For next year's catalogue I want a three-wheel omni-wheel robot chassis, for schools and university labs that teach motion control. It has to drive in any direction and turn on the spot. Buyers add their own controller, so we supply everything up to the loose leads. Plan on 3,000 a year, sent as a kit that students bolt together with small hand tools.

It carries 2 kg on top. Students also press down on it while they plug things in, so count on 30 N at each wheel. They fix boards and sensors with M3 screws, never twice in the same pattern. It should turn inside a 300 mm circle, stay under 130 mm high and weigh no more than 1.5 kg with its cells. With the payload I want at least 0.25 m/s in every direction, also up a 1 in 10 ramp, but never over 0.6 m/s, or beginners will be chasing it. It will be driven into walls and held there, and that mustn't burn anything out. The software needs wheel travel in steps of 0.5 mm or finer. Dry indoor floors only.

The labs own protected 18650 cells, 18.5 mm across and 67.5 mm long, and charge them outside the robot. Two of them should run it, and they must come out without taking the chassis apart. Some labs will use a 9 V bench supply instead. They also keep 25 mm gearmotors as spares, so our drives must interchange with those: two M3 holes 17 mm apart, a 7 mm boss 2.5 mm high, and a 4 mm shaft that stands 12.5 mm out of the face, with a flat 8 mm long that leaves 3.5 mm.

The designer's answer:

**What the wheels have to do**

1. **Loads.** I allow 1.26 kg for the base with cells, so 3.26 kg with payload, or 10.7 N a wheel. At 30 N a wheel, the top is being pressed with about 78 N (90 less the base's 12).
2. **Ramp.** A slope of 1 in 10 takes 3.26 × 9.81 × 0.1 = 3.2 N. In the worst direction one wheel gives two thirds of that. At a 29 mm radius this is 0.06 N m.

**Two plates with the cells between them**

3. **Two decks, 50 mm apart.** On a single deck the payload would stand over or beside the cells, which have to come out. With two, cells and boards sit below and the payload on top. The lower deck's underside is 61 mm above the floor, which leaves 13.5 mm above the motor plugs for the leads to bend.
4. **Triangles with cut corners.** Round decks that reach as far out (98 mm) would add about 0.32 kg and take the base to 1.58 kg, over the limit.
5. **2 mm S355 steel.** By estimate, 100 N pressed on the middle gives 210 MPa in the lower deck; the 78 N gives 164, against 213 allowed (0.6 of yield). Aluminium 3 mm thick would also carry it and be lighter. I take steel because screws are moved every term and bite into the slot edges, and the mass limit has room.
6. **Slots 4 mm wide** in the upper deck take M3 screws anywhere along them.

**A wheel that never drops into a gap**

7. **Two rows of five rollers on a 58 mm rim.** A roller 19 mm long, with its ends rounded, follows the rim over 36.8°. One row would leave almost half the rim bare. Two rows set 36° apart close it.
8. **Hub with five flats.** Each row's lugs stand 18° from a flat. The same moulding turned over therefore lands 36° away, whichever flat it goes on.

**Speed sets the gearing**

9. **Cells in series, 7.4 V.** In parallel, 3.7 V would turn the wheels at 62 rpm, or 0.19 m/s, which is too slow.
10. **Six spur stages, 74.2 : 1,** behind a motor of 11,200 rpm at 9 V. That gives 151 rpm. The base is fastest along one wheel's axle: 0.46 / 0.866 = 0.53 m/s. Leaving out one 22/12 stage would bring 0.97 m/s.
11. **Torque.** The motor's 7 mN m × 74.2 × 56% gives 0.29 N m, against the 0.06 needed. Stalled at 9 V it gives 0.9 N m, and the teeth are sized for that. The middle gear's roots are the worst, at an estimated 600 MPa against 840 allowed.
12. **Five compound gears on two pins** fit the train inside a 25 mm case 26 mm long.

**One bush for an overhung wheel**

13. **Bronze bush, 4 × 6 × 12 mm.** Its flange is also the 7 mm boss. Two 3 mm wide ball bearings would fit in the 9.6 mm between the output gear and the face. With their centres only 6.6 mm apart, though, 30 N on the outer rollers would load the outer one with about 170 N, too much for bearings that small. The outer rollers stand 32.9 mm from the bush's middle. With 11.3 mm of bearing length, 10.7 N gives an edge pressure of 10.7 / (4 × 11.3) × (1 + 6 × 32.9 / 11.3) = 4.4 MPa. At 30 N it is 12 MPa. I allow 10 to 14 in running. A 9 mm bush would make the gearbox 3 mm shorter, but its edges would see 21 MPa at 30 N.
14. **Shaft of hardened 42CrMo4.** At the clip groove, 3.2 mm across, 30 N × 27 mm gives 250 MPa in bending, before the notch factor. Fatigue there must be worked out; if it fails, the groove must be shallower.
15. **Angle brackets, 2 mm steel,** hang from the lower deck by four M3 screws each and hold the gearmotors by their faces. Running into a wall gives an estimated 175 MPa, against 213.

**Counting and surviving a jam**

16. **Encoder on the rotor.** Twelve magnet poles and two Hall latches give 24 counts a turn, or 1,781 a wheel turn. On the 182 mm rim that is 0.10 mm a count. The same disc on the wheel's shaft would give 7.6 mm.
17. **A resettable fuse on each encoder board.** A jammed motor draws 2.4 A on the cells and 3 A at 9 V. The fuse holds 1.25 A, but such fuses trip surely only at about twice that, so 2.4 A may not trip it. Neither it nor the Hall latches are in the model yet. Plug and leads bear 3 A. A 5 A fuse links the cells.
18. **Leads.** Six a motor, about 150 mm long, so they reach a controller on either deck.

**How each piece is made**

- Decks: laser-cut and powder coated. Free slot patterns need no tool.
- Brackets, 9,000 a year: pierced, bent and cut off in one die, with a 3 mm inside bend.
- Posts: hexagon brass bar, turned and tapped.
- Gearbox plates: zinc die castings with 1° of draft on rims, spigots and pillars; bush seat, pilot and pin holes are reamed afterwards. The front plate's pad round the bush, 5 mm high, and the rear plate's pin bosses and lug flanks still have straight sides in the model and must get the same draft before the die is cut.
- Sleeve: thin stainless tube, bored and parted off.
- Compound gears: metal injection moulded and hardened. A plain collar on each keeps its neighbour off the gate.
- Motor pinion: turned and hobbed brass. Output shaft: turned, hobbed, hardened and ground.
- Wheel halves: moulded nylon, cored to 2 mm walls.
- Rollers: nylon core with TPE moulded over it. The core is thickest at its middle, so the tyre can't slide off.
- Hub and counterpiece: turned aluminium.
- Encoder boards: FR4, etched, with the parts soldered on.
- Bought: motors, bushes, pins, clips, magnets, connectors, cell holder, fuses, screws, nuts and washers.

**Assembly and service**

We build the wheels and gearmotors, and solder the 5 A fuse to the cell holder:

1. Push a pin through each roller, lay five in a wheel half, close it and drive five screws.
2. Press two rows on the hub, then screw the counterpiece down on the stem's end, so that the screw clamps metal.
3. Press the pinion on the rotor, screw on the rear plate, then add pins, greased gears, sleeve and the front plate, which already holds the bush, shaft and clip. Fit the encoder last.

The student does the rest:

4. Screw the brackets to the lower deck and the gearmotors to the brackets, and plug in the leads.
5. Slide each wheel on until the shaft bottoms. The hub then clears the face screws by 0.85 mm. Tighten the grub screw on the flat first.
6. Fit holder, posts, cells and upper deck.

To change a drive, take off its wheel, undo two face screws and pull the plug. Cells are lifted at the finger notches and drawn out between the decks.

**Check against the brief**

- Any direction, turning on the spot: met, by three driven omni wheels 120° apart.
- 2 kg payload: met at the bush, not yet shown at the shaft's groove. Over one corner that wheel carries about 21 N, and its bush runs at 9 MPa.
- 30 N a wheel: met by estimate, standing and pressed in the middle. Running isn't shown: the bush's edges see 12 MPa, so its limit must be settled within my 10 to 14, or the bush made longer.
- 300 mm circle: met, 264 mm over the rollers.
- Height: met, 117.4 mm over the screw heads.
- Mass: met, 1.26 kg with cells.
- At least 0.25 m/s: met at 7.4 V, with about 0.34 m/s up the ramp. With the cells down to 6 V it is 0.27 before roller drag and the controller's own voltage drop, so that is to be tested.
- At most 0.6 m/s: met, 0.53 m/s at 9 V.
- 9 V bench supply: met, it is the motors' rated voltage.
- Steps of 0.5 mm: met, 0.10 mm. The encoder doesn't see the gears' lash, about 0.5 mm at the rim from the last mesh alone, when a wheel reverses.
- Held against a wall: open. The encoder board needs a fuse sure to trip below 2.4 A, or a current limit; fuse trip times are to be tested.
- M3 anywhere: met along the slots.
- Two protected cells, out without dismantling: met, in bays 18.8 mm across.
- Dry indoor floors: met. The encoders are open, so anything wetter is ruled out.
- Interchange with 25 mm gearmotors: met at face and shaft.
- Hand tools: met, with hex keys, a screwdriver, a 5.5 mm spanner, and pliers for the posts.

Weak spot: a hand's 100 N over a post or corner brings an estimated 400 MPa at a slot end, above yield. Away from the middle the decks keep their margin only to about 53 N, and 2 × (30 − 4) = 52 N over a post already puts 30 N on two wheels. That leaves almost nothing spare, so before release the slots there must be shorter or the decks thicker.

design.py (build123d, millimetres) builds the pieces and their assembly, and ends with product, the parts list, where each made piece names the folder of its shop programs. Its other words: bodies: what moves as one, the first standing still; joins: how the copies of a body hold; joints: a tree, each at 0 in the pose drawn; couples: gears, screws, belts and cables; rolls: how it runs on the floor; cables: drawn only; order: each copy with the way it comes from, and how far; show: about six seconds of the product at work; along: threaded on before the wire is fixed; carries: the load of its use; yearly: how many are made in a year; spec: the ratings, loads, sizes and flows of such a product; drives: what moves each axis; tools: tool points with their payload. Part 1 of 2:

FILE: design.py
"""Three-wheel omni-wheel robot chassis: two steel decks, three 25 mm encoder gearmotors, three 58 mm double omni wheels."""
from itertools import accumulate
from math import acos, cos, degrees, pi, radians, sqrt, tan

from build123d import *


# Layout
wheel_d = 58
axle_z = wheel_d / 2
axles = {"rear": 90, "left": 210, "right": 330}  # direction of each axle in plan
wheel_turn = {"rear": 90, "left": 253, "right": 64}  # where each shaft's flat points
sides = (30, 150, 270)  # direction of the long edges and their posts
lead_in = 0.3  # chamfer of bores, spigots and tooth ends

# Decks
deck_t = 2
long_edge_r, short_edge_r, corner_r = 65, 96, 4
lower_deck_z = 61
centre_hole_d, slot_w, m3_clear = 20, 4, 3.4
spare_hole_d = 3.5
outer_holes, middle_holes = (87, 15), (82, 8)  # along an axle, and to each side of it
inner_holes, spare_holes = (63, 15), (68, 8)
star_from, star_to, star_axial_to = 20, 59, 54  # upper deck: centres of the radial slots' ends
near_slots, near_slot_y = (32, 55.5), 20
far_slots, far_slot_y = ((-30, -8), (8, 22.5)), 50
arc_slot_r, arc_slot_w, arc_slot_angle = 69.5, 10, 16
ray_from, ray_to = 18, 50  # lower deck
edge_slot_r, edge_slot = 57.5, (6, 52)

# Posts: M3 x 50 female spacers
post_r, post_l, post_af = 61.5, 50, 4.7
post_thread_l, post_drill_l = 7, 9
lower_top = lower_deck_z + deck_t
upper_deck_z = lower_top + post_l
deck_top = upper_deck_z + deck_t

# Motor bracket
bracket_t, bracket_w = 2, 39
bracket_foot, bracket_corner_r, bracket_bend_r = 38, 3, 3
bracket_drop = lower_deck_z - axle_z
big_motor_offset, big_motor_pcd = 6, 31  # spare holes for a 37 mm gearmotor
bracket_hole_d, boss_hole_d = 3.2, 7.5

# Gearbox; z runs outward from the motor's front face. Its front is the 25GA face: boss 7 x 2.5, 2 x M3 at 17, 4 mm D shaft
box_d, box_l, face_pitch = 25, 26, 17
boss_d, boss_h = 7, 2.5
shaft_d, shaft_out, flat_l, flat_depth = 4, 12.5, 8, 0.5
rim_t, sleeve_t = 2.5, 0.4
plate_t, spigot_d, sleeve_play = 4, 24.1, 0.2
spigot_lug_w, spigot_lug_y = 14, 9  # the rear plate's spigot is two lugs, and the first gear runs between them
pillar_d, pillar_foot_d, pillar_thread_l, pillar_drill_l = 3.9, 4.6, 5, 6.5
m2_clear, m2_head_d, m2_sink_d = 2.2, 4.48, 4.6
pin_d, gear_pin_l, pin_slip_d, pin_boss_d, pad_arm_w = 2, 21.8, 2.05, 3.3, 4
pin_end_play, pin_vent_d = 0.4, 1.75  # the pins, DIN 5402-3 needle rollers, lie between the motor's face and a step in the front plate
# The bush's flange is the face's boss and its stop. The bore is sold oversize; pressed in on a sizing mandrel it closes to 4 H7.
bush_d, bush_l, bush_press, bush_closing, bush_boss_d = 6, 12, 0.03, 0.02, 9.6
shaft_play, shoulder_r, shaft_chamfer = 0.03, 0.5, 0.6
clip_groove_d, clip_groove_w = 3.2, 0.65  # DIN 6799 size 3.2
pair = (-face_pitch / 2, face_pitch / 2)
sunk = (m2_sink_d - m2_head_d) / 2
motor_face_r = short_edge_r - bracket_t - box_l
ceiling = box_l - plate_t
bush_z = box_l + boss_h - bush_l
clip_z = box_l + boss_h + 0.05
shaft_end = box_l + shaft_out

# Gear train, six spur stages, 74.2 : 1
module, pressure_angle, backlash, gear_bore = 0.4, 20, 0.04, 2.1
pinion_shift, pinion_topping = 0.4, 0.03  # the topped tips keep a land of 0.3 module
stack_play = 0.3  # end play of all the gears on one pin
wheel_gap = 2 * stack_play  # at either end of the play, teeth that must not mesh stay 0.3 apart
collar_d, collar_l = 3.2, 0.3  # a gear bears on the next by a plain collar, so no tooth meets a face or its gate
gears = {  # the wheel's teeth, shift and width; the pinion's teeth and length. The two most loaded pinions have a full rim under 12 teeth
    "First gear": {"teeth": 22, "shift": 0, "w": 1, "pinion": 10, "l": 1.9},
    "Second gear": {"teeth": 24, "shift": -0.15, "w": 1, "pinion": 11, "l": 1.9},
    "Middle gear": {"teeth": 23, "shift": -0.15, "w": 1, "pinion": 10, "l": 2.5},
    "Fourth gear": {"teeth": 24, "shift": -0.15, "w": 1.6, "pinion": 12, "l": 2.7},
    "Last gear": {"teeth": 22, "shift": -0.1, "w": 2.1, "pinion": 12, "l": 4.3},
}
first_gear_z = 3
*wheel_zs, output_z = accumulate((size["w"] + wheel_gap for size in gears.values()), initial=first_gear_z)
input_gear = {"teeth": 12, "shift": 0.3, "z": 1.8, "w": 2.2}
output_gear = {"teeth": 22, "shift": -0.1, "z": output_z, "w": 3.7}
train = [(name, k % 2, z) for k, (name, z) in enumerate(zip(gears, wheel_zs))]  # piece, pin, z
pin_radii, pin_distance = (6.9, 6.7), 6.9
pin_angle = degrees(acos((pin_radii[0] ** 2 + pin_radii[1] ** 2 - pin_distance**2) / (2 * pin_radii[0] * pin_radii[1]))) / 2
pins = [Vector(r, 0).rotate(Axis.Z, a) for r, a in zip(pin_radii, (-pin_angle, pin_angle))]
stack_lengths = [sum(gears[n]["w"] + gears[n]["l"] + collar_l for n, p, _ in train if p == k) for k in (0, 1)]
stack_ends = [(foot - stack_play / 2, foot + length + stack_play / 2) for foot, length in zip(wheel_zs, stack_lengths)]

# Motor, size 370
motor_d, motor_l = 24.4, 30.8
can_t, can_front_t, cap_t = 0.8, 1.5, 1.5
pilot_d, pilot_h, rotor_shaft_d, knurl_d = 6.5, 1.5, 2, 2.03
stack_d, stack_z, commutator_d, commutator_z = 16, (-20, -7), 5, (-27.5, -23)
tag_pitch, tag_w, tag_t, tag_l = 18.3, 2, 0.5, 4.8
notch_angle, notch_w, notch_l, notch_z, crimp_w, crimp_l = 35, 3, 1.2, -3, 2, 0.7  # the can's magnet stops and crimps
vent_r, vent_w, vent_angle = 4.8, 1, 40

# Encoder
board_d, board_t, board_hole_d, tag_hole_d = 24.4, 1.6, 3.5, 2.2
board_tab_w, board_tab_y = 19.4, 16
magnet_d, magnet_t, magnet_gap, magnet_poles, sensor_r = 13, 3, 2.1, 12, 5.2  # 15 mT at the latches, 10 with the rotor floated back; they need 5
socket_y, socket_pitch, socket_hole_d = 8.6, 2.5, 0.95  # JST XH, six pins
socket_w, socket_h, socket_back, socket_front, socket_leg_w, socket_body_l = 17.4, 6.1, 3.9, 7.6, 1.2, 7
socket_pin_d, socket_pin_l = 0.8, 2.5  # cropped after soldering, to clear the end cap
plug_w, plug_h, plug_l, plug_out, plug_grip = 15.7, 4.1, 5.2, 2.3, 0.04
board_z = -motor_l - pilot_h  # the board lies on the motor's rear boss, which sets the magnet's gap
magnet_z = board_z - board_t - magnet_gap - magnet_t
socket_xs = [(k - 2.5) * socket_pitch for k in range(6)]

# Omni wheel
wheel_r, row_pitch, rollers = 117, 13, 5
roller_d, roller_l = 12.5, 19
roller_r = (wheel_d - roller_d) / 2
roller_step = 360 / rollers
core_d, core_end_d, core_l, core_bore, core_mouth_d, roller_pin_l = 6.6, 5.6, 19.4, 2.2, 2.38, 24
half_t, lug_r, lug_round = 5, 28.3, 4.5
pocket_l, pocket_gap = 19.8, 0.5
wall, draft, ring_r, hollow_r = 2, 1, 7.3, 18.3
neck_slot, neck_slot_w = (16, 20.7), 1.5
window_r, window_w, window_angle = 11.3, 3, 34
lug_screw_r, lug_screw_seat, lug_head_hole = 23.7, 3.5, 3.6
lug_clear, lug_pilot = 1.9, 1.3
recess_d, recess_h = 14.3, 1
spacer_h = row_pitch / 2 - half_t
wheel_half = row_pitch / 2 + half_t

# Hub; z runs outward from the face that bears on the wheel
hub_d, hub_collar_l = 14, 8
# The stem has one flat for each roller, so the rows stand half a pitch apart whichever way they go on. It grips both rows' faces
stem_d, stem_flat_r, stem_grip, stem_chamfer, hub_play = 10, 4.3, 0.03, 1, 0.2
stem_turn = roller_step / 4
clamp_thread_l, clamp_drill_l = 12, 14
grub_z, grub_l, grub_angles = -4, 4, (0, -90)
counter_t, counter_spigot_l, counter_hole_d = 1.5, 3.5, 2.7
counter_seat_d, counter_seat_l, counter_play = 6, 4, 0.1
hub_seat = wheel_half - recess_h
stem_l = 2 * hub_seat  # the counterpiece seats on the stem, so the screw clamps metal
hub_bore_l = shaft_end - (wheel_r - motor_face_r - hub_seat - hub_collar_l)  # the shaft bottoms, and the collar stays clear of the face screws

# Battery holder for two 18650 cells
holder_l, holder_w, holder_h, holder_wall = 80, 42, 16, 2
sink_d = 6.72  # head of ISO 10642 M3
holder_hole_pitch, cell_pitch, bay_d, contact_t = 36, 20, 18.8, 1
lip_w, lip_l, finger_notch_l, finger_notch_z = 0.4, 10, 27, 5  # a springy lip at each side of each cell
cell_d, cell_l = 18.5, 67.5  # 18650 with its protection board
fuse_w, fuse_h, fuse_t, fuse_pitch, fuse_lead_d, fuse_rise = 10.4, 14.3, 3, 5.1, 0.8, 6  # radial PTC fuse
rivet_h, washer_t = 0.5, 0.5
rivet_x = holder_l / 2 + rivet_h
holder_y = holder_hole_pitch / 2 * tan(radians(sides[0]))
cell_z = holder_wall + bay_d / 2
bay_end = holder_l / 2 - holder_wall

ON_BASE = (Align.CENTER, Align.CENTER, Align.MIN)


def both_sides(*places):
    return [(x, side * y) for x, y in places for side in (1, -1)]


def deck_outline():
    with BuildSketch() as outline:
        RegularPolygon(long_edge_r, 3, major_radius=False, rotation=axles["rear"])
        RegularPolygon(short_edge_r, 3, major_radius=False, rotation=sides[0], mode=Mode.INTERSECT)
        fillet(outline.vertices(), corner_r)
        Circle(centre_hole_d / 2, mode=Mode.SUBTRACT)
        with PolarLocations(post_r, 3, sides[0]):
            Circle(m3_clear / 2, mode=Mode.SUBTRACT)
    return outline.sketch


def make_upper_deck():
    with BuildPart() as deck:
        with BuildSketch():
            add(deck_outline())
            with PolarLocations(0, 3, axles["rear"]):
                with Locations(*both_sides(outer_holes, middle_holes)):
                    Circle(spare_hole_d / 2, mode=Mode.SUBTRACT)
                SlotArc(CenterArc((0, 0), arc_slot_r, -arc_slot_angle / 2, arc_slot_angle, mode=Mode.PRIVATE), arc_slot_w, mode=Mode.SUBTRACT)
            with Locations(Rot(0, 0, axles["right"])):  # the mounting slots are mirrored about the right axle
                for angle in range(0, 360, 45):
                    end = star_to if angle % 180 else star_axial_to
                    with PolarLocations((star_from + end) / 2, 1, angle):
                        SlotCenterToCenter(end - star_from, slot_w, mode=Mode.SUBTRACT)
                with GridLocations(sum(near_slots), 2 * near_slot_y, 2, 2):
                    SlotCenterToCenter(near_slots[1] - near_slots[0], slot_w, mode=Mode.SUBTRACT)
                for start, end in far_slots:
                    with Locations(*both_sides(((start + end) / 2, far_slot_y))):
                        SlotCenterToCenter(end - start, slot_w, mode=Mode.SUBTRACT)
        extrude(amount=deck_t)
    return deck.part


def make_lower_deck():
    with BuildPart() as deck:
        with BuildSketch():
            add(deck_outline())
            with PolarLocations(0, 3, axles["rear"]), Locations(*both_sides(outer_holes, inner_holes, middle_holes, spare_holes)):
                Circle(m3_clear / 2, mode=Mode.SUBTRACT)
            with PolarLocations((ray_from + ray_to) / 2, 6, sides[0]):
                SlotCenterToCenter(ray_to - ray_from, slot_w, mode=Mode.SUBTRACT)
            with PolarLocations(edge_slot_r, 3, sides[0]), Locations(*both_sides((0, sum(edge_slot) / 2))):
                SlotCenterToCenter(edge_slot[1] - edge_slot[0], slot_w, rotation=90, mode=Mode.SUBTRACT)
        extrude(amount=deck_t)
    return deck.part


def make_post():
    with BuildPart() as post:
        with BuildSketch():
            RegularPolygon(post_af / 2, 6, major_radius=False)
        extrude(amount=post_l)
        with BuildSketch(Plane.XZ):  # 45 degree chamfers over the corners
            land, rise = post_af / 2 - 0.05, post_af / 2
            Polygon((0, 0), (land, 0), (land + rise, rise), (land + rise, post_l - rise), (land, post_l), (0, post_l), align=None)
        revolve(axis=Axis.Z, mode=Mode.INTERSECT)
        with Locations(Pos(0, 0, post_l), Rot(180, 0, 0)):
            CounterBoreHole(2.5 / 2, 3 / 2, post_thread_l, post_drill_l)
    return post.part


def bracket_face_holes():
    """(x, y, d) about the axle."""
    spare = [Vector(big_motor_pcd / 2, 0).rotate(Axis.Z, a) for a in range(0, 360, 60)]
    return [(0, 0, boss_hole_d), *((x, 0, m3_clear) for x in pair), *((p.X, p.Y + big_motor_offset, bracket_hole_d) for p in spare)]


def bracket_foot_holes():
    """(x, distance behind the outer face) of the four screw holes."""
    return [(y, short_edge_r - x) for x, y in both_sides(outer_holes, inner_holes)]


def make_motor_bracket():
    """The axle is z, the outer face lies at z = 0, y is up."""
    under = bracket_drop - bracket_t
    with BuildPart() as bracket:
        with BuildSketch(Plane.YZ) as section:
            low = big_motor_offset - bracket_w / 2
            Polygon((low, 0), (low, -bracket_t), (under, -bracket_t), (under, -bracket_foot), (bracket_drop, -bracket_foot), (bracket_drop, 0), align=None)
            fillet(section.vertices().sort_by_distance((under, -bracket_t, 0))[0], bracket_bend_r)
            fillet(section.vertices().sort_by_distance((bracket_drop, 0, 0))[0], bracket_bend_r + bracket_t)
        extrude(amount=bracket_w / 2, both=True)
        fillet(bracket.edges().filter_by(Axis.Y).group_by(Axis.Z)[0], bracket_corner_r)
        with BuildSketch():  # the half-round end
            with Locations((0, big_motor_offset)):
                Rectangle(bracket_w, bracket_w / 2, align=(Align.CENTER, Align.MAX))
                Circle(bracket_w / 2, mode=Mode.SUBTRACT)
            for x, y, d in bracket_face_holes():
                with Locations((x, y)):
                    Circle(d / 2)
        extrude(amount=-bracket_t, mode=Mode.SUBTRACT)
        with BuildSketch(Plane.XZ.offset(-bracket_drop)):
            with Locations(*[(x, -back) for x, back in bracket_foot_holes()]):
                Circle(m3_clear / 2)
        extrude(amount=bracket_t, mode=Mode.SUBTRACT)
    return bracket.part


# ---- Gearbox


def tip_r(teeth, shift):
    return module * (teeth / 2 + 1 + shift)


def gear_outline(teeth, shift, topping=0):
    """Involute teeth with round roots; one tooth lies on +x."""
    alpha = radians(pressure_angle)
    base, tip, root = module * teeth / 2 * cos(alpha), tip_r(teeth, shift) - topping, module * (teeth / 2 - 1.25 + shift)
    half = (pi / 2 + 2 * shift * tan(alpha) - backlash / module) / teeth + tan(alpha) - alpha

    def flank(r, side, turn):
        roll = acos(base / r)
        return Vector(r, 0).rotate(Axis.Z, turn + side * degrees(half - tan(roll) + roll))

    radii, step = (base, (base + tip) / 2, tip), 360 / teeth
    with BuildSketch() as outline:
        with BuildLine():
            for k in range(teeth):
                rising, falling = ([flank(r, side, k * step) for r in radii] for side in (-1, 1))
                ThreePointArc(*rising)
                Line(rising[-1], falling[-1])
                ThreePointArc(*falling[::-1])
                ThreePointArc(falling[0], Vector(root, 0).rotate(Axis.Z, (k + 0.5) * step), flank(base, -1, (k + 1) * step))
        make_face()
    return outline.sketch


def compound_gear(name):
    size = gears[name]
    wheel, pinion = gear_outline(size["teeth"], size["shift"]), gear_outline(size["pinion"], pinion_shift, pinion_topping)
    end_r = tip_r(size["pinion"], pinion_shift) - pinion_topping - lead_in
    with BuildPart() as gear:
        extrude(pinion.moved(Pos(0, 0, size["w"])), size["l"])
        with Locations((0, 0, size["w"])):  # the tooth ends lead the next wheel into mesh
            Cone(end_r + size["l"], end_r, size["l"], align=ON_BASE, mode=Mode.INTERSECT)
        extrude(wheel, size["w"])
        with Locations((0, 0, size["w"] + size["l"])):
            Cylinder(collar_d / 2, collar_l, align=ON_BASE)
        with Locations(Rot(180, 0, 0)):
            CounterSinkHole(gear_bore / 2, gear_bore / 2 + lead_in, counter_sink_angle=90)
    return gear.part


def make_first_gear():
    return compound_gear("First gear")


def make_second_gear():
    return compound_gear("Second gear")


def make_middle_gear():
    return compound_gear("Middle gear")


def make_fourth_gear():
    return compound_gear("Fourth gear")


def make_last_gear():
    return compound_gear("Last gear")


def make_motor_pinion():
    teeth = gear_outline(input_gear["teeth"], input_gear["shift"])
    with BuildPart() as pinion:
        extrude(teeth, input_gear["w"])
        with Locations(Pos(0, 0, input_gear["w"]), Rot(180, 0, 0)):
            CounterSinkHole(rotor_shaft_d / 2, rotor_shaft_d / 2 + lead_in, counter_sink_angle=90)
    return pinion.part


def make_output_shaft():
    """Shaft and output gear in one; the flat faces +x."""
    teeth = gear_outline(output_gear["teeth"], output_gear["shift"])
    end_r = tip_r(output_gear["teeth"], output_gear["shift"]) - lead_in
    with BuildPart() as shaft:
        extrude(teeth.moved(Pos(0, 0, output_z)), output_gear["w"])
        with Locations((0, 0, output_z)):  # the tooth ends lead into mesh as the gearbox is closed
            Cone(end_r, end_r + output_gear["w"], output_gear["w"], align=ON_BASE, mode=Mode.INTERSECT)
            Cylinder((shaft_d - shaft_play) / 2, shaft_end - output_z, align=ON_BASE)
        chamfer(shaft.edges().group_by(Axis.Z)[-1], shaft_chamfer)
        fillet(shaft.edges().filter_by(lambda e: e.is_closed).group_by(Axis.Z)[0], shoulder_r)
        with BuildSketch(Plane.XY.offset(clip_z)):
            Circle(shaft_d)
            Circle(clip_groove_d / 2, mode=Mode.SUBTRACT)
        extrude(amount=clip_groove_w, mode=Mode.SUBTRACT)
        with Locations((shaft_d / 2 - flat_depth, 0, shaft_end - flat_l)):
            Box(shaft_d, shaft_d, flat_l, align=(Align.MIN, Align.CENTER, Align.MIN), mode=Mode.SUBTRACT)
    return shaft.part


def make_output_bush():
    with BuildPart() as bush:
        with BuildSketch(Plane.XZ):
            bore, body, flange, seat = (shaft_d + bush_closing) / 2, (bush_d + bush_press) / 2, boss_d / 2, bush_l - boss_h
            Polygon((bore, shoulder_r), (bore + shoulder_r, 0), (body - 0.1, 0), (body, lead_in), (body, seat), (flange, seat), (flange, bush_l - lead_in),
                    (flange - lead_in, bush_l), (bore + 0.2, bush_l), (bore, bush_l - 0.2), align=None)
        revolve(axis=Axis.Z)
    return bush.part


def drafted(r, height):
    """The radius at the other end of a drafted boss; a negative height gives the narrow end."""
    return r + height * tan(radians(draft))


def spigoted_disc():
    """A gearbox plate's drafted rim, and the spigot for the sleeve."""
    with BuildPart() as disc:
        Cone(box_d / 2, drafted(box_d / 2, -rim_t), rim_t, align=ON_BASE)
        with Locations((0, 0, rim_t)):
            Cone(spigot_d / 2, drafted(spigot_d / 2, rim_t - plate_t), plate_t - rim_t, align=ON_BASE)
        chamfer(disc.edges().group_by(Axis.Z)[-1], lead_in)
    return disc.part


def rear_plate_casting():
    with BuildPart() as plate:
        add(spigoted_disc())
        with BuildSketch(Plane.XY.offset(rim_t)):
            Circle(box_d)
            with GridLocations(0, box_d, 1, 2):
                Rectangle(spigot_lug_w, box_d - 2 * spigot_lug_y, mode=Mode.SUBTRACT)
        extrude(amount=plate_t, mode=Mode.SUBTRACT)
        with Locations(*[(x, 0, rim_t) for x in pair]):
            CounterSinkHole(m2_clear / 2, m2_sink_d / 2, counter_sink_angle=90)
        with Locations(*[(0, y, rim_t) for y in pair]):
            Cone(pillar_foot_d / 2, pillar_d / 2, ceiling - rim_t, align=ON_BASE)
        for pin, (low, _) in zip(pins, stack_ends):  # each stack of gears stands on a boss
            with Locations(pin + (0, 0, rim_t)):
                Cylinder(pin_boss_d / 2, low - rim_t, align=ON_BASE)
    return plate.part


def make_rear_plate():
    casting = rear_plate_casting()
    with BuildPart() as plate:
        add(casting)
        with Locations(Rot(180, 0, 0)):
            CounterSinkHole(pilot_d / 2, pilot_d / 2 + lead_in, counter_sink_angle=90)
        with Locations(*[pin + (0, 0, low) for pin, (low, _) in zip(pins, stack_ends)]):
            CounterSinkHole(pin_d / 2, pin_d / 2 + lead_in, counter_sink_angle=90)
        with Locations(*[(0, y, ceiling) for y in pair]):
            CounterBoreHole(1.6 / 2, 2 / 2, pillar_thread_l, pillar_drill_l)
    return plate.part


def front_plate_casting():
    """The outer face lies at z = 0."""
    short, long = (high for _, high in stack_ends)
    with BuildPart() as plate:
        add(spigoted_disc(), rotation=(180, 0, 0))
        with GridLocations(0, face_pitch, 1, 2):
            CounterSinkHole(m2_clear / 2, m2_sink_d / 2, counter_sink_angle=90)
        with BuildSketch(Plane.XY.offset(short - box_l)):  # one pad holds the bush and keeps the gears on the first pin down
            Circle(bush_boss_d / 2)
            for pin in pins:
                SlotCenterPoint(pin / 2, pin, pad_arm_w)
        extrude(amount=ceiling - short)
        inner_face = plate.faces().filter_by(Plane.XY).group_by(Axis.Z)[1][0]
        fillet(inner_face.inner_wires().sort_by(SortBy.LENGTH)[-1].edges(), 0.4)
        with Locations(pins[1] + (0, 0, long - box_l)):  # a longer boss stops the other gears short of the output gear
            Cone(pin_boss_d / 2, drafted(pin_boss_d / 2, short - long), short - long, align=ON_BASE)
    return plate.part


def make_front_plate():
    casting = front_plate_casting()
    with BuildPart() as plate:
        add(casting)
        CounterSinkHole(bush_d / 2, bush_d / 2 + lead_in * tan(radians(30)), counter_sink_angle=60)
        for pin, (_, high) in zip(pins, stack_ends):
            with Locations(Pos(pin + (0, 0, high - box_l)) * Rot(180, 0, 0)):
                CounterSinkHole(pin_slip_d / 2, pin_slip_d / 2 + lead_in, gear_pin_l + pin_end_play - high, 90)
                Hole(pin_vent_d / 2)
        with GridLocations(face_pitch, 0, 2, 1):
            Hole(3 / 2)
    return plate.part


def make_gearbox_sleeve():
    with BuildPart() as sleeve:
        Cylinder(box_d / 2, box_l - 2 * rim_t - sleeve_play, align=ON_BASE)
        Hole(box_d / 2 - sleeve_t)
    return sleeve.part


# ---- Motor (bought) and encoder


def make_motor_can():
    with BuildPart() as can:
        with BuildSketch():
            Circle(motor_d / 2)
        extrude(amount=cap_t - motor_l)
        fillet(can.edges().group_by(Axis.Z)[-1], can_t)
        with BuildSketch(Plane.XY.offset(-can_front_t)):
            Circle(motor_d / 2 - can_t)
        extrude(amount=-motor_l, mode=Mode.SUBTRACT)
        Cylinder((pilot_d - 0.05) / 2, pilot_h, align=ON_BASE)
        Hole(rotor_shaft_d / 2 + 0.03)
        with GridLocations(face_pitch, 0, 2, 1):
            Hole(2 / 2)
        for angle in (90 - notch_angle, 90 + notch_angle):
            with Locations((0, 0, notch_z)), PolarLocations(motor_d / 2, 2, angle):
                Box(can_t, notch_w, notch_l, mode=Mode.SUBTRACT)
            with Locations((0, 0, cap_t - motor_l)), PolarLocations(motor_d / 2, 2, angle):
                Box(can_t, crimp_w, crimp_l, align=ON_BASE, mode=Mode.SUBTRACT)
    return can.part


def make_motor_magnet():
    with BuildPart() as magnet:
        with BuildSketch(Plane.XZ):
            with Locations((stack_d / 2 + 0.3, stack_z[0] - 2)):
                Rectangle((motor_d - stack_d) / 2 - can_t - 0.3, stack_z[1] - stack_z[0] + 4, align=Align.MIN)
        revolve(axis=Axis.Z, revolution_arc=130)
    return magnet.part


def make_motor_end_cap():
    with BuildPart() as cap:
        with Locations((0, 0, -motor_l)):
            Cylinder(motor_d / 2, cap_t, align=ON_BASE)
            Cylinder(motor_d / 2 - can_t, 2 * cap_t, align=ON_BASE)
        with Locations((0, 0, -motor_l - pilot_h)):
            Cylinder(pilot_d / 2, pilot_h, align=ON_BASE)
        Hole(rotor_shaft_d / 2 + 0.03)
        with Locations((0, 0, -motor_l)), GridLocations(tag_pitch, 0, 2, 1):
            Box(tag_t, tag_w, 4 * cap_t, mode=Mode.SUBTRACT)
        with BuildSketch(Plane.XY.offset(-motor_l)):
            with PolarLocations(0, 2):
                SlotArc(CenterArc((0, 0), vent_r, -vent_angle / 2, vent_angle, mode=Mode.PRIVATE), vent_w)
        extrude(amount=2 * cap_t, mode=Mode.SUBTRACT)
    return cap.part


def make_motor_brush():
    """Solder tag and brush."""
    with BuildPart() as brush:
        with Locations((tag_pitch / 2, 0, -motor_l - tag_l)):
            Box(tag_t, tag_w, tag_l + motor_l + commutator_z[1] - 1, align=ON_BASE)
        with Locations((commutator_d / 2 + 0.02, 0, commutator_z[1] - 2)):
            Box((tag_pitch - commutator_d) / 2, tag_w, 2, align=(Align.MIN, Align.CENTER, Align.CENTER))
    return brush.part


def make_motor_rotor():
    """Shaft and three-slot stack; both ends come knurled, for the pinion and the magnet disc."""
    with BuildPart() as rotor:
        with BuildSketch(Plane.XY.offset(stack_z[0])):
            Circle(stack_d / 2)
            Circle(stack_d / 2 - 1.2, mode=Mode.SUBTRACT)
            with PolarLocations(stack_d / 2, 3, 60):
                Rectangle(4, 1.6, mode=Mode.SUBTRACT)
            Circle(commutator_d / 2)
            with PolarLocations(stack_d / 4, 3):
                Rectangle(stack_d / 2 - 1, 2.4)
        extrude(amount=stack_z[1] - stack_z[0])
        with Locations((0, 0, magnet_z)):
            Cylinder(rotor_shaft_d / 2, input_gear["z"] - magnet_z, align=ON_BASE)
        for z, length in ((input_gear["z"], input_gear["w"]), (magnet_z, magnet_t)):
            with Locations((0, 0, z)):
                Cylinder(knurl_d / 2, length, align=ON_BASE)
        with Locations((0, 0, stack_z[1])):
            Cylinder(rotor_shaft_d, -stack_z[1] - can_front_t - 0.1, align=ON_BASE)
    return rotor.part


def make_motor_winding():
    """Three coils and the commutator."""
    with BuildPart() as winding:
        for angle in (0, 120, 240):
            with BuildSketch(Plane.YZ.rotated((0, 0, angle)).offset(commutator_d / 2)):
                with Locations((0, sum(stack_z) / 2)):
                    RectangleRounded(6, stack_z[1] - stack_z[0] + 6, 2)
                    Rectangle(2.4, stack_z[1] - stack_z[0], mode=Mode.SUBTRACT)
            extrude(amount=3.4)
        with BuildSketch(Plane.XY.offset(commutator_z[0])):
            Circle(commutator_d / 2)
        extrude(amount=commutator_z[1] - commutator_z[0])
        with BuildSketch(Plane.XY.offset(commutator_z[1])):
            Circle(commutator_d / 2 + 1)
        extrude(amount=1)
        Hole(rotor_shaft_d / 2)
    return winding.part


def make_encoder_board():
    with BuildPart() as board:
        with BuildSketch() as outline:
            Circle(board_d / 2)
            Rectangle(board_tab_w, board_tab_y, align=(Align.CENTER, Align.MIN))
            fillet(outline.vertices().filter_by_position(Axis.Y, 1, board_tab_y), 1)
        extrude(amount=board_t)
        Hole(board_hole_d / 2)
        with GridLocations(tag_pitch, 0, 2, 1):
            Hole(tag_hole_d / 2)
        with Locations(*[(x, socket_y) for x in socket_xs]):
            Hole(socket_hole_d / 2)
    return board.part


def make_encoder_magnet():
    with BuildPart() as disc:
        Cylinder(magnet_d / 2, magnet_t, align=ON_BASE)
        chamfer(disc.edges().filter_by(GeomType.CIRCLE), 0.3)
        Hole(rotor_shaft_d / 2)
    return disc.part


def make_encoder_socket():
    """The origin is the middle of the row of pins, on the board; the mouth faces +y."""
    with BuildPart() as socket:
        with BuildSketch():
            with Locations((0, -socket_back)):
                Rectangle(socket_w, socket_back + socket_front, align=(Align.CENTER, Align.MIN))
                Rectangle(socket_w - 2 * socket_leg_w, socket_back + socket_front - socket_body_l, align=(Align.CENTER, Align.MIN), mode=Mode.SUBTRACT)
        extrude(amount=socket_h)
        with BuildSketch(Plane.XZ.offset(-socket_front)):
            with Locations((0, socket_h / 2)):
                Rectangle(plug_w, plug_h)
                Rectangle(2 * socket_pitch, socket_h, align=(Align.CENTER, Align.MIN))  # keyway
        extrude(amount=plug_l, mode=Mode.SUBTRACT)
        with Locations(*[(x, 0, -socket_pin_l) for x in socket_xs]):
            Cylinder(socket_pin_d / 2, socket_pin_l + socket_h / 2, align=ON_BASE)
        with Locations(*[(x, 0, socket_h / 2) for x in socket_xs]):
            Box(socket_pin_d + 0.2, socket_pitch / 2 + socket_pin_d, socket_pin_d)
    return socket.part


def make_motor_plug():
    with BuildPart() as plug:
        with BuildSketch(Plane.XZ.offset(-socket_front)):
            with Locations((0, socket_h / 2)):
                Rectangle(plug_w + plug_grip, plug_h)
                Rectangle(2 * socket_pitch - 0.2, socket_h / 2, align=(Align.CENTER, Align.MIN))  # key
        extrude(amount=plug_l)
        with Locations((0, socket_front, socket_h / 2)):
            Box(socket_w, plug_out, socket_h - 0.3, align=(Align.CENTER, Align.MIN, Align.CENTER))
    return plug.part


# ---- Omni wheel


def barrel_r(z):
    """The rollers' outline is an arc of the wheel's rim."""
    return sqrt((wheel_d / 2) ** 2 - z**2) - roller_r


def make_roller_core():
    with BuildPart() as core:
        with BuildSketch(Plane.XZ):
            end = core_l / 2
            Polygon((core_mouth_d / 2, -end), (core_end_d / 2, -end), (core_d / 2, 0), (core_end_d / 2, end), (core_mouth_d / 2, end), (core_bore / 2, 0), align=None)
        revolve(axis=Axis.Z)
    return core.part


def make_roller_tyre():
    core, end = make_roller_core(), roller_l / 2
    with BuildPart() as tyre:
        with BuildSketch(Plane.XZ) as section:
            with BuildLine():
                ThreePointArc((barrel_r(end), -end), (roller_d / 2, 0), (barrel_r(end), end))
                Polyline((barrel_r(end), end), (core_bore, end), (core_bore, -end), (barrel_r(end), -end))
            make_face()
            fillet(section.vertices().group_by(Axis.X)[-1], 0.5)
        revolve(axis=Axis.Z)
        add(core, mode=Mode.SUBTRACT)
    return tyre.part


def roller_pocket(grow):
    """The room of the roller on +x, drafted and grown all round."""
    planes = (Plane.XY, Plane.XY.offset(half_t))
    with BuildPart() as pocket:
        for plane, more in zip(planes, (grow, grow + half_t * tan(radians(draft)))):
            end, floor = pocket_l / 2 + more, roller_r - pocket_gap - more
            with BuildSketch(plane):
                with BuildLine():
                    ThreePointArc((floor - barrel_r(end), -end), (floor - roller_d / 2, 0), (floor - barrel_r(end), end))
                    Polyline((floor - barrel_r(end), end), (wheel_d, end), (wheel_d, -end), (floor - barrel_r(end), -end))
                make_face()
        loft(ruled=True)
    return pocket.part


def carrier_hollow():
    """What is cored out of a carrier half from its split face: the room between hub and rim, and the seats of the pins."""
    rim = roller_pocket(wall)
    depth = half_t - wall
    with BuildPart() as hollow:
        Cone(hollow_r, hollow_r - depth * tan(radians(draft)), depth, align=ON_BASE)
        Cone(ring_r, ring_r + depth * tan(radians(draft)), depth, align=ON_BASE, mode=Mode.SUBTRACT)
        with PolarLocations(0, rollers, roller_step / 2):
            add(rim, mode=Mode.SUBTRACT)
        with BuildSketch():
            with PolarLocations(sum(neck_slot) / 2, rollers):
                SlotCenterToCenter(neck_slot[1] - neck_slot[0], neck_slot_w)
        extrude(amount=depth)
        fillet(hollow.edges().group_by(Axis.Z)[-1], wall / 4)
        with PolarLocations(roller_r, rollers, roller_step / 2):
            Cylinder(pin_d / 2, roller_pin_l + 0.4, rotation=(90, 0, 0))
    return hollow.part


def carrier_half():
    """What face and back share. The split face lies at z = 0, one lug on +x."""
    pocket, hollow = roller_pocket(0), carrier_hollow()
    with BuildPart() as half:
        Cylinder(lug_r, half_t, align=ON_BASE)
        fillet(half.edges().group_by(Axis.Z)[-1], lug_round)
        with PolarLocations(0, rollers, roller_step / 2):
            add(pocket, mode=Mode.SUBTRACT)
        add(hollow, mode=Mode.SUBTRACT)
        with BuildSketch(Plane.XY.offset(half_t)):
            with PolarLocations(0, rollers, roller_step / 2):
                SlotArc(CenterArc((0, 0), window_r, -window_angle / 2, window_angle, mode=Mode.PRIVATE), window_w)
        extrude(amount=-wall, mode=Mode.SUBTRACT)
    return half.part


def stem_socket():
    with BuildSketch() as socket:
        Circle(stem_d / 2 - stem_grip)
        RegularPolygon(stem_flat_r - stem_grip, rollers, major_radius=False, rotation=-stem_turn, mode=Mode.INTERSECT)
    return socket.sketch


def make_carrier_face():
    half, socket = carrier_half(), stem_socket()
    with BuildPart() as face:
        add(half)
        with BuildSketch(Plane.XY.offset(half_t)):
            Circle(recess_d / 2)
        extrude(amount=-recess_h, mode=Mode.SUBTRACT)
        with BuildSketch():
            add(socket)
            with PolarLocations(lug_screw_r, rollers):
                Circle(lug_pilot / 2)
        extrude(amount=half_t, mode=Mode.SUBTRACT)
        recess_floor = face.faces().filter_by(Plane.XY).group_by(Axis.Z)[-2][0]
        chamfer(recess_floor.inner_wires()[0].edges(), lead_in)
    return face.part


def make_carrier_back():
    half = carrier_half()
    with BuildPart() as back:
        add(half)
        with Locations((0, 0, half_t)):  # it bears on the other row's ring
            Cylinder(ring_r, spacer_h, align=ON_BASE)
        Hole((stem_d + hub_play) / 2)
        with Locations((0, 0, half_t)), PolarLocations(lug_screw_r, rollers):
            CounterBoreHole(lug_clear / 2, lug_head_hole / 2, half_t - lug_screw_seat)
    return back.part


def make_wheel_hub():
    with BuildPart() as hub:
        Cylinder(stem_d / 2, stem_l, align=ON_BASE)
        chamfer(hub.edges().group_by(Axis.Z)[-1], stem_chamfer)
        with BuildSketch():
            RegularPolygon(stem_flat_r, rollers, major_radius=False, rotation=stem_turn)
        extrude(amount=stem_l, mode=Mode.INTERSECT)
        with BuildSketch():
            Circle(hub_d / 2)
        extrude(amount=-hub_collar_l)
        chamfer(hub.edges().group_by(Axis.Z)[0], 0.5)
        with Locations((0, 0, stem_l)):
            CounterSinkHole(counter_seat_d / 2, counter_seat_d / 2 + lead_in, counter_seat_l, 90)
            CounterBoreHole(2.05 / 2, 2.5 / 2, clamp_thread_l, clamp_drill_l)
        with Locations(Pos(0, 0, -hub_collar_l) * Rot(180, 0, 0)):
            CounterSinkHole(shaft_d / 2, shaft_d / 2 + 0.4, hub_bore_l, 90)
        with Locations(*[Rot(0, 0, a) * Pos(hub_d / 2, 0, grub_z) * Rot(0, 90, 0) for a in grub_angles]):
            Hole(3 / 2, hub_d / 2)
    return hub.part


def make_hub_counterpiece():
    with BuildPart() as piece:
        Cylinder(hub_d / 2, counter_t, align=ON_BASE)
        with BuildSketch():
            Circle((counter_seat_d - counter_play) / 2)
        extrude(amount=-counter_spigot_l)
        ends = piece.edges().group_by(Axis.Z)
        chamfer(ends[0] + ends[-1], 0.4)
        Hole(counter_hole_d / 2)
    return piece.part


# ---- Battery holder (bought) and standard parts


def make_battery_holder():
    with BuildPart() as holder:
        Box(holder_l, holder_w, holder_h, align=ON_BASE)
        fillet(holder.edges().filter_by(Axis.Z), holder_wall)
        with BuildSketch(Plane.YZ):
            with Locations((0, cell_z)), GridLocations(cell_pitch, 0, 2, 1):
                Circle(bay_d / 2)
                Rectangle(cell_d - 2 * lip_w, holder_h, align=(Align.CENTER, Align.MIN))
        extrude(amount=bay_end, both=True, mode=Mode.SUBTRACT)
        with Locations((0, 0, cell_z)), GridLocations(bay_end + lip_l / 2, cell_pitch, 2, 2):
            Box(bay_end - lip_l / 2, bay_d, holder_h, align=ON_BASE, mode=Mode.SUBTRACT)
        with Locations((0, 0, finger_notch_z)), GridLocations(lip_l + finger_notch_l, 0, 2, 1):  # they free the lips, and let a finger under the cells
            Box(finger_notch_l, holder_w, holder_h, align=ON_BASE, mode=Mode.SUBTRACT)
        with BuildSketch(Plane.YZ):
            with Locations((0, cell_z)), GridLocations(cell_pitch, 0, 2, 1):
                Circle(1)
        extrude(amount=holder_l, both=True, mode=Mode.SUBTRACT)
        with Locations((0, 0, holder_h)), GridLocations(holder_hole_pitch, 0, 2, 1):
            Hole(sink_d / 2, holder_h - holder_wall)
        with Locations((0, 0, holder_wall)), GridLocations(holder_hole_pitch, 0, 2, 1):
            CounterSinkHole(m3_clear / 2, sink_d / 2, counter_sink_angle=90)
    return holder.part


def make_holder_contact():
    """A rivet through the end wall, whose inner face is z = 0."""
    with BuildPart() as contact:
        Cylinder(3.5, contact_t, align=ON_BASE)
        with Locations((0, 0, -holder_wall - rivet_h)):
            Cylinder(1, holder_wall + rivet_h, align=ON_BASE)
            Cylinder(2, rivet_h, align=ON_BASE)
    return contact.part


def make_holder_spring():
    """The minus contact on its rivet."""
    rivet = make_holder_contact()
    with BuildPart() as spring:
        add(rivet)
        with BuildSketch(Plane.XY.offset(contact_t)):
            Circle(3.4)
            Circle(2.7, mode=Mode.SUBTRACT)
        extrude(amount=2 * (bay_end - contact_t) - cell_l)
    return spring.part


def make_fuse():
    """The link between the two cells. Its leads are bent apart, and lie on the rivets at z = 0."""
    with BuildPart() as fuse:
        with BuildSketch(Plane.XY.offset(fuse_lead_d / 2)):
            with Locations((0, fuse_rise + fuse_h / 2)):
                RectangleRounded(fuse_w, fuse_h, 2)
        extrude(amount=fuse_t / 2, both=True)
        for side in (1, -1):
            with BuildLine(Plane.XY.offset(fuse_lead_d / 2)) as wire:
                FilletPolyline((side * fuse_pitch / 2, fuse_rise), (side * fuse_pitch / 2, 0), (side * (cell_pitch / 2 + 2), 0), radius=2)
            with BuildSketch(Plane(wire.line @ 0, z_dir=wire.line % 0)):
                Circle(fuse_lead_d / 2)
            sweep(path=wire.line)
    return fuse.part


def make_cell():
    with BuildPart() as cell:
        Cylinder(cell_d / 2, cell_l - 1.2, align=ON_BASE)
        chamfer(cell.edges().filter_by(GeomType.CIRCLE), 0.4)
        Cylinder(3.3, cell_l, align=ON_BASE)
    return cell.part


def screw(d, length, head_d, head_h, head, drive):
    """The origin is on the face that bears, the shank points to -z; a countersunk head lies below it."""
    with BuildPart() as part:
        with BuildSketch(Plane.XZ):
            point = 0.8 * d if head == "tapping" else 0.12 * d
            shank = [(0, -length), (0.1 * d if head == "tapping" else d / 2 - point, -length), (d / 2, point - length)]
            with BuildLine():
                if head == "countersunk":
                    Polyline(*shank, (d / 2, -head_h), (head_d / 2, 0), (0, 0), close=True)
                else:
                    rim, crown = (0.15 * head_h, 0.2 * head_d) if head == "button" else (0.45 * head_h, 0.29 * head_d)
                    Polyline((crown, head_h), (0, head_h), *shank, (d / 2, 0), (head_d / 2, 0), (head_d / 2, rim))
                    RadiusArc((head_d / 2, rim), (crown, head_h), -head_d / 2)
            make_face()
        revolve(axis=Axis.Z)
        with BuildSketch(Plane.XY.offset(0 if head == "countersunk" else head_h)):
            if drive:
                RegularPolygon(drive / 2, 6, major_radius=False)
            else:
                Rectangle(0.55 * head_d, 0.22 * d)
                Rectangle(0.22 * d, 0.55 * head_d)
        extrude(amount=-0.6 * head_h, mode=Mode.SUBTRACT)
    return part.part


def make_deck_screw():
    return screw(3, 6, 5.6, 2.4, "pan", None)


def make_bracket_screw():
    return screw(3, 10, 5.6, 2.4, "pan", None)


def make_holder_screw():
    return screw(3, 10, sink_d, 1.86, "countersunk", 2)


def make_face_screw():
    return screw(3, 6, 5.7, 1.65, "button", 2)


def make_clamp_screw():
    return screw(2.5, 12, 4.7, 1.4, "button", 1.5)


def make_lug_screw():
    return screw(1.7, 8, 3.2, 1.4, "tapping", None)


def make_motor_screw():
    return screw(2, 4, m2_head_d, 1.24, "countersunk", 1.3)


def make_gearbox_screw():
    return screw(2, 8, m2_head_d, 1.24, "countersunk", 1.3)


def make_grub_screw():
    with BuildPart() as grub:
        with BuildSketch():
            Circle(3 / 2)
        extrude(amount=-grub_l)
        chamfer(grub.edges().group_by(Axis.Z)[0], 0.36)
        with BuildSketch():
            RegularPolygon(1.5 / 2, 6, major_radius=False)
        extrude(amount=-1.5, mode=Mode.SUBTRACT)
    return grub.part


def make_lock_nut():
    with BuildPart() as nut:
        with BuildSketch():
            RegularPolygon(5.5 / 2, 6, major_radius=False)
        extrude(amount=2.4)
        Cylinder(5.2 / 2, 4, align=ON_BASE)
        fillet(nut.edges().group_by(Axis.Z)[-1], 0.4)
        Hole(3 / 2)
    return nut.part


def make_holder_washer():
    with BuildPart() as washer:
        Cylinder(7 / 2, washer_t, align=ON_BASE)
        Hole(3.2 / 2)
    return washer.part


def make_shaft_clip():
    with BuildPart() as clip:
        with BuildSketch():
            Circle(7 / 2)
            Circle(clip_groove_d / 2, mode=Mode.SUBTRACT)
            Rectangle(7, 0.85 * clip_groove_d, align=(Align.MIN, Align.CENTER), mode=Mode.SUBTRACT)
        extrude(amount=0.6)
    return clip.part


def dowel(length):
    with BuildPart() as pin:
        Cylinder(pin_d / 2, length, align=ON_BASE)
        chamfer(pin.edges().filter_by(GeomType.CIRCLE), 0.2)
    return pin.part


def make_roller_pin():
    return dowel(roller_pin_l)


def make_gear_pin():
    return dowel(gear_pin_l)


# ---- Places


def meshed(teeth, turn, centre, mate_teeth, mate_centre):
    """The angle of the gear that meshes with one that stands at this turn."""
    line = -(mate_centre - centre).get_signed_angle(Vector(1, 0), Vector(0, 0, 1))
    return line + 180 + (180 - (turn - line) * teeth) / mate_teeth


def gear_turns(output_turn):
    """The angles of the rotor and of the five compound gears."""
    turns, mate = [], (output_gear["teeth"], output_turn, Vector())
    for name, pin, _ in reversed(train):
        turns.insert(0, meshed(*mate, gears[name]["pinion"], pins[pin]))
        mate = (gears[name]["teeth"], turns[0], pins[pin])
    return meshed(*mate, input_gear["teeth"], Vector()), turns

FLIP = Rot(180, 0, 0)
drives = [Rot(0, 0, a) * Pos(motor_face_r, 0, axle_z) * Plane.YZ.location for a in axles.values()]  # z outward, y up
turns = [gear_turns(t) for t in wheel_turn.values()]
rotors = [d * Rot(0, 0, t[0]) for d, t in zip(drives, turns)]
stages = [[d * Pos(pins[pin] + (0, 0, z)) * Rot(0, 0, a) for (_, pin, z), a in zip(train, t[1])] for d, t in zip(drives, turns)]
shafts = [d * Rot(0, 0, t) for d, t in zip(drives, wheel_turn.values())]
boards = [d * Pos(0, 0, board_z) * Rot(0, 180, 0) for d in drives]
sockets = [b * Pos(0, socket_y, board_t) for b in boards]
wheels = [s * Pos(0, 0, wheel_r - motor_face_r) for s in shafts]
hubs = [w * Pos(0, 0, -hub_seat) for w in wheels]
rows = [w * side * Pos(0, 0, row_pitch / 2) for w in wheels for side in (FLIP, Rot(0, 0, roller_step / 2))]  # z toward the row's face
axes = [r * Rot(0, 0, (k + 0.5) * roller_step) * Pos(roller_r, 0, 0) * Rot(90, 0, 0) for r in rows for k in range(rollers)]
grubs = [h * Rot(0, 0, a) * Pos(shaft_d / 2 + grub_l - (shaft_play / 2 if a else flat_depth), 0, grub_z) * Rot(0, 90, 0) for h in hubs for a in grub_angles]
bracket_holes = [Rot(0, 0, a) * Pos(x, y, 0) for a in axles.values() for x, y in both_sides(outer_holes, inner_holes)]
posts = [Rot(0, 0, a) * Pos(post_r, 0, 0) for a in sides]
holder_at = Pos(0, holder_y, lower_top)
bays = [holder_at * Rot(0, 0, a) * Pos(0, cell_pitch / 2, cell_z) * Rot(0, 90, 0) for a in (0, 180)]  # z toward the cell's plus
holder_holes = [holder_at * Pos(x, 0, 0) for x in (-holder_hole_pitch / 2, holder_hole_pitch / 2)]

if __name__ == "__main__":
    lower_deck, upper_deck, post = make_lower_deck(), make_upper_deck(), make_post()
    deck_screw, motor_bracket, face_screw = make_deck_screw(), make_motor_bracket(), make_face_screw()
    motor_can, motor_magnet, motor_end_cap = make_motor_can(), make_motor_magnet(), make_motor_end_cap()
    motor_brush, motor_rotor, motor_winding = make_motor_brush(), make_motor_rotor(), make_motor_winding()
    motor_pinion, rear_plate, motor_screw = make_motor_pinion(), make_rear_plate(), make_motor_screw()
    gear_pin, first_gear, second_gear = make_gear_pin(), make_first_gear(), make_second_gear()
    middle_gear, fourth_gear, last_gear = make_middle_gear(), make_fourth_gear(), make_last_gear()
    front_plate, gearbox_screw, output_bush = make_front_plate(), make_gearbox_screw(), make_output_bush()
    output_shaft, shaft_clip, encoder_board = make_output_shaft(), make_shaft_clip(), make_encoder_board()
    encoder_magnet, encoder_socket, motor_plug = make_encoder_magnet(), make_encoder_socket(), make_motor_plug()
    wheel_hub, grub_screw, carrier_face = make_wheel_hub(), make_grub_screw(), make_carrier_face()
    carrier_back, lug_screw, roller_pin = make_carrier_back(), make_lug_screw(), make_roller_pin()
    roller_core, roller_tyre, hub_counterpiece = make_roller_core(), make_roller_tyre(), make_hub_counterpiece()
    clamp_screw, battery_holder, holder_contact = make_clamp_screw(), make_battery_holder(), make_holder_contact()
    holder_spring, cell, holder_screw = make_holder_spring(), make_cell(), make_holder_screw()
    holder_washer, lock_nut, bracket_screw = make_holder_washer(), make_lock_nut(), make_bracket_screw()
    gearbox_sleeve, fuse = make_gearbox_sleeve(), make_fuse()
    assembly = Compound(children=[
        Pos(0, 0, lower_deck_z) * lower_deck,  # Lower deck-1
        Pos(0, 0, upper_deck_z) * upper_deck,  # Upper deck-1
        *[p * Pos(0, 0, lower_top) * Rot(0, 0, 30) * post for p in posts],  # Post
        *[p * Pos(0, 0, lower_deck_z) * FLIP * deck_screw for p in posts],  # Deck screw
        *[p * Pos(0, 0, deck_top) * deck_screw for p in posts],  # Deck screw
        *[d * Pos(0, 0, box_l + bracket_t) * motor_bracket for d in drives],  # Motor bracket
        *[h * Pos(0, 0, lower_top) * bracket_screw for h in bracket_holes],  # Bracket screw
        *[h * Pos(0, 0, lower_deck_z - bracket_t) * FLIP * lock_nut for h in bracket_holes],  # Lock nut
        *[d * Pos(x, 0, box_l + bracket_t) * face_screw for d in drives for x in pair],  # Face screw
        *[d * motor_can for d in drives],  # Motor can
        *[d * Rot(0, 0, a) * motor_magnet for d in drives for a in (25, 205)],  # Motor magnet
        *[d * motor_end_cap for d in drives],  # Motor end cap
        *[d * Rot(0, 0, a) * motor_brush for d in drives for a in (0, 180)],  # Motor brush
        *[r * motor_rotor for r in rotors],  # Motor rotor
        *[r * motor_winding for r in rotors],  # Motor winding
        *[r * Pos(0, 0, input_gear["z"]) * motor_pinion for r in rotors],  # Motor pinion
        *[d * rear_plate for d in drives],  # Rear plate
        *[d * Pos(x, 0, rim_t - sunk) * motor_screw for d in drives for x in pair],  # Motor screw
        *[d * Pos(p) * gear_pin for d in drives for p in pins],  # Gear pin
        *[s[0] * first_gear for s in stages],  # First gear
        *[s[1] * second_gear for s in stages],  # Second gear
        *[s[2] * middle_gear for s in stages],  # Middle gear
        *[s[3] * fourth_gear for s in stages],  # Fourth gear
        *[s[4] * last_gear for s in stages],  # Last gear
        *[d * Pos(0, 0, rim_t) * gearbox_sleeve for d in drives],  # Gearbox sleeve
        *[d * Pos(0, 0, box_l) * front_plate for d in drives],  # Front plate
        *[d * Pos(0, y, box_l - sunk) * gearbox_screw for d in drives for y in pair],  # Gearbox screw
        *[d * Pos(0, 0, bush_z) * output_bush for d in drives],  # Output bush
        *[s * output_shaft for s in shafts],  # Output shaft
        *[s * Pos(0, 0, clip_z + 0.025) * shaft_clip for s in shafts],  # Shaft clip
        *[b * encoder_board for b in boards],  # Encoder board
        *[r * Pos(0, 0, magnet_z) * encoder_magnet for r in rotors],  # Encoder magnet
        *[s * encoder_socket for s in sockets],  # Encoder socket
        *[s * motor_plug for s in sockets],  # Motor plug
        *[h * wheel_hub for h in hubs],  # Wheel hub
        *[g * grub_screw for g in grubs],  # Grub screw
        *[r * carrier_face for r in rows],  # Carrier face
        *[r * FLIP * carrier_back for r in rows],  # Carrier back
        *[r * FLIP * Rot(0, 0, k * roller_step) * Pos(lug_screw_r, 0, lug_screw_seat) * lug_screw for r in rows for k in range(rollers)],  # Lug screw
        *[a * Pos(0, 0, -roller_pin_l / 2) * roller_pin for a in axes],  # Roller pin
        *[a * roller_core for a in axes],  # Roller core
        *[a * roller_tyre for a in axes],  # Roller tyre
        *[w * Pos(0, 0, hub_seat) * hub_counterpiece for w in wheels],  # Hub counterpiece
        *[w * Pos(0, 0, hub_seat + counter_t) * clamp_screw for w in wheels],  # Clamp screw
        holder_at * battery_holder,  # Battery holder-1
        *[b * FLIP * Pos(0, 0, -bay_end) * holder_contact for b in bays],  # Holder contact
        *[b * Pos(0, 0, -bay_end) * holder_spring for b in bays],  # Holder spring
        holder_at * Plane((-rivet_x, 0, cell_z), x_dir=(0, -1, 0), z_dir=(-1, 0, 0)).location * fuse,  # Fuse-1
        *[b * Pos((bay_d - cell_d) / 2, 0, bay_end - contact_t - cell_l) * cell for b in bays],  # Cell
        *[h * Pos(0, 0, holder_wall) * holder_screw for h in holder_holes],  # Holder screw
        *[h * Pos(0, 0, -deck_t) * FLIP * holder_washer for h in holder_holes],  # Holder washer
        *[h * Pos(0, 0, -deck_t - washer_t) * FLIP * lock_nut for h in holder_holes],  # Lock nut
    ])


# ---- The product


def point(place, x=0, y=0, z=0):
    return list((place * Pos(x, y, z)).position)


def way(place, x=0, y=0, z=1):
    return list((place * Pos(x, y, z)).position - place.position)


def copies(piece, group, count=1):
    """The names of a piece's copies in the drive, row or roller with this index."""
    return [f"{piece}-{group * count + k + 1}" for k in range(count)]


def copy(piece, group):
    return f"{piece}-{group + 1}"


def put(names, direction, travel):
    return {"put": names, "from": direction, "travel": travel}


def gear_copies(i):
    return [copy(piece, i) for piece in gears]


UP, DOWN = [0, 0, 1], [0, 0, -1]
bodies, joints, joins, couples, motor_drives, order = {"frame": ["Lower deck-1"]}, [], [], [], [], []

for i, side in enumerate(axles):
    drive, out, back = drives[i], way(drives[i]), way(drives[i], z=-1)
    wheel, rotor, stage_names = f"{side} wheel", f"{side} rotor", [f"{side} gear {k + 1}" for k in range(len(train))]
    bodies[wheel] = [name for piece, count in (("Output shaft", 1), ("Shaft clip", 1), ("Wheel hub", 1), ("Grub screw", 2), ("Carrier face", 2), ("Carrier back", 2), ("Lug screw", 2 * rollers), ("Roller pin", 2 * rollers), ("Hub counterpiece", 1), ("Clamp screw", 1)) for name in copies(piece, i, count)]
    bodies[rotor] = [copy(piece, i) for piece in ("Motor rotor", "Motor winding", "Motor pinion", "Encoder magnet")]
    joints.append({"name": wheel, "type": "hinge", "on": "frame", "moves": wheel, "at": point(drive, z=box_l), "axis": out})
    joints.append({"name": rotor, "type": "hinge", "on": "frame", "moves": rotor, "at": point(drive), "axis": out})
    mate = (wheel, copy("Output shaft", i), output_gear["teeth"])
    for name, gear, place, (piece, _, _) in reversed(list(zip(stage_names, gear_copies(i), stages[i], train))):
        bodies[name] = [gear]
        joints.append({"name": name, "type": "hinge", "on": "frame", "moves": name, "at": point(place), "axis": out})
        couples.append({"follows": name, "drive": mate[0], "ratio": -mate[2] / gears[piece]["pinion"], "between": [gear, mate[1]]})
        mate = (name, gear, gears[piece]["teeth"])
    couples.append({"follows": rotor, "drive": mate[0], "ratio": -mate[2] / input_gear["teeth"], "between": [copy("Motor pinion", i), mate[1]]})
    # 7 mN m at 1.2 A and 22 mN m at the stall's 3.2 A, through 74.2 : 1 at 56%; 151 rpm without load
    # these hold at the motor's 9 V; on the two cells the wheel makes 124 rpm and stalls at 0.74 N m
    motor_drives.append({"joint": wheel, "by": [copy("Motor can", i), copy("Motor rotor", i)], "rated": 0.29, "peak": 0.9, "speed": 900, "brake": False})
    joins += [[copy("Motor pinion", i), copy("Motor rotor", i), "press"], [copy("Encoder magnet", i), copy("Motor rotor", i), "press"],
              [copy("Output bush", i), copy("Front plate", i), "press"], [copy("Shaft clip", i), copy("Output shaft", i), "snap"],
              [copy("Encoder socket", i), copy("Encoder board", i), "solder"],
              [copy("Motor plug", i), copy("Encoder socket", i), "press"],  # a friction lock that a hand pulls apart
              *[[copy("Encoder board", i), tag, "solder"] for tag in copies("Motor brush", i, 2)],
              *[[face, copy("Wheel hub", i), "press"] for face in copies("Carrier face", i, 2)]]

    for row in (2 * i, 2 * i + 1):
        for k in range(row * rollers, (row + 1) * rollers):
            name = f"roller {k + 1}"
            bodies[name] = [copy("Roller core", k), copy("Roller tyre", k)]
            joints.append({"name": name, "type": "hinge", "on": wheel, "moves": name, "at": point(axes[k]), "axis": way(axes[k])})
            joins.append([copy("Roller tyre", k), copy("Roller core", k), "overmould"])
            # the tyre isn't pushed on: it is moulded round its core
            order.append({"group": name, "steps": [{"put": [copy("Roller core", k)]}, put([copy("Roller tyre", k)], way(axes[k]), 25), put([copy("Roller pin", k)], way(axes[k]), 25)]})
        inside = way(rows[row], z=-1)
        order.append({"group": f"row {row + 1}", "steps": [
            {"put": [copy("Carrier face", row)]},
            *[put([f"@roller {k + 1}"], inside, 15) for k in range(row * rollers, (row + 1) * rollers)],
            put([copy("Carrier back", row)], inside, 15),
            put(copies("Lug screw", row, rollers), inside, 15)]})
    order.append({"group": wheel, "steps": [
        {"put": [copy("Wheel hub", i)]},
        put([f"@row {2 * i + 1}"], out, 30),
        put([f"@row {2 * i + 2}"], out, 20),
        put([copy("Hub counterpiece", i)], out, 10),
        put([copy("Clamp screw", i)], out, 20)]})
    order.append({"group": f"{side} output", "steps": [
        {"put": [copy("Front plate", i)]},
        put([copy("Output bush", i)], out, 13),
        put([copy("Output shaft", i)], back, 28),
        put([copy("Shaft clip", i)], way(shafts[i], -1, 0, 0), 15)]})
    order.append({"group": f"{side} encoder", "steps": [{"put": [copy("Encoder board", i)]}, put([copy("Encoder socket", i)], back, 10)]})
    order.append({"group": f"{side} gearmotor", "steps": [
        {"put": [copy("Motor can", i), *copies("Motor magnet", i, 2), copy("Motor end cap", i), *copies("Motor brush", i, 2), copy("Motor rotor", i), copy("Motor winding", i)]},
        put([copy("Motor pinion", i)], out, 10),
        put([copy("Rear plate", i)], out, 10),
        put(copies("Motor screw", i, 2), out, 25),
        put(copies("Gear pin", i, 2), out, 25),
        *[put([gear], out, 20) for gear in gear_copies(i)],
        put([copy("Gearbox sleeve", i)], out, 25),
        put([f"@{side} output"], out, 15),
        put(copies("Gearbox screw", i, 2), out, 25),
        put([f"@{side} encoder"], back, 15),
        put([copy("Encoder magnet", i)], back, 10)]})

order.append({"put": ["Lower deck-1"]})
for i, side in enumerate(axles):
    order += [put([copy("Motor bracket", i)], DOWN, 20), put(copies("Bracket screw", i, 4), UP, 14), put(copies("Lock nut", i, 4), DOWN, 10),
              {"put": [f"@{side} gearmotor"], "path": [way(drives[i], z=-14), [0, 0, -40]]},
              put(copies("Face screw", i, 2), way(drives[i]), 20), put([copy("Motor plug", i)], UP, 7),
              put([f"@{side} wheel"], way(drives[i]), 20),
              *[put([copy("Grub screw", k)], way(grubs[k]), 8) for k in (2 * i, 2 * i + 1)]]
order += [{"group": "holder", "steps": [{"put": ["Battery holder-1", *copies("Holder contact", 0, 2), *copies("Holder spring", 0, 2)]}, put(["Fuse-1"], [-1, 0, 0], 10)]},
          put(["@holder"], UP, 20),
          put(copies("Holder screw", 0, 2), UP, 25), put(copies("Holder washer", 0, 2), DOWN, 10), put(["Lock nut-13", "Lock nut-14"], DOWN, 10),
          put(copies("Post", 0, 3), UP, 10), put(copies("Deck screw", 0, 3), DOWN, 10),
          put(copies("Cell", 0, 2), UP, 18),  # for charging they are lifted at the finger notches and slid out to the right, between the decks
          put(["Upper deck-1"], UP, 10), put(copies("Deck screw", 1, 3), UP, 10)]
joins += [[cell, "Battery holder-1", "snap"] for cell in copies("Cell", 0, 2)]
joins += [["Fuse-1", "Holder spring-1", "solder"], ["Fuse-1", "Holder contact-2", "solder"]]

# Electrics. The kit ends at its leads: the user's controller (three H-bridges, 5 V regulator, main switch) is no part of it.
#   Battery rail: two protected 18650 cells in series through a 5 A fuse, 7.4 V, 3.6 A with all motors loaded; red and black holder leads.
#   Sensor rail: 5 V from the controller, 10 mA an encoder.
#   Each motor (1.2 A loaded): one H-bridge, by the red and black leads of its plug, through its own PTC fuse on the encoder board to the solder tags.
#   At a start or a jam it draws 2.4 A, 2.7 A from full cells, and 3 A through its fuse at 9 V; plug, leads and tracks bear 3 A.
#   A wheel slips at about 1.1 A. The PTC holds 1.25 A, and cuts a jammed motor off within seconds.
#   Each encoder: orange 5 V, green ground, yellow channel A and white channel B to two inputs; 24 counts a rotor turn.
#   There is no brake, fan or stop button.
lead_d, supply_lead_d = 1.3, 1.6  # all 22 AWG; the motor leads are thin-walled, UL 1061
lead_colours = ("yellow", "white", "green", "orange", "red", "black")
lead_slot_r, lead_pitch = 35, 1.6
stow_z = upper_deck_z - 5  # each motor's leads are about 150 long, to reach a controller on either deck; two bundles lie folded back at this height
hanging = {  # the right motor's leads: x in the front slot, then on down to the free end
    "yellow": (6, [(-2, -58, 51), (-11, -60, 46), (-15, -65, 40), (-13, -72, 33), (-5, -83, 20), (4, -89, 10), (11, -91, 5)]),
    "white": (8, [(1, -58, 48), (-7, -59, 44), (-9, -62, 38), (-3, -66, 33), (10, -68, 30), (28, -67, 27)]),
    "green": (10, [(2, -61, 53), (-6, -63, 49), (-6, -67, 42), (4, -69, 39), (18, -69, 35)]),
    "orange": (13, [(8, -60, 53), (3, -63, 48), (5, -66, 41.5), (14, -67, 39), (27, -66, 38), (37, -63, 39)]),
    "red": (17, [(9, -57, 49), (3, -60, 42), (8, -65, 35.5), (28, -67, 32), (37, -66, 32), (45, -63, 33)]),
    "black": (24, [(20, -60, 52), (12, -64, 46), (3, -72, 37), (-2, -78, 27), (-2, -85, 19), (3, -88, 15), (13, -86, 13), (21, -83, 12)]),
}


def lead(colour, stations, d=lead_d):
    """Stations are points, or (point, direction); a bare point takes the direction from its neighbours."""
    points = [Vector(*(s[0] if len(s) == 2 else s)) for s in stations]
    chords = [(b - a).normalized() for a, b in zip(points, points[1:])]
    ways = [s[1] if len(s) == 2 else list((chords[max(k - 1, 0)] + chords[min(k, len(chords) - 1)]).normalized()) for k, s in enumerate(stations)]
    return {"d": d, "finish": f"{colour} plastic", "through": [["frame", list(p), w] for p, w in zip(points, ways)]}


cables = []
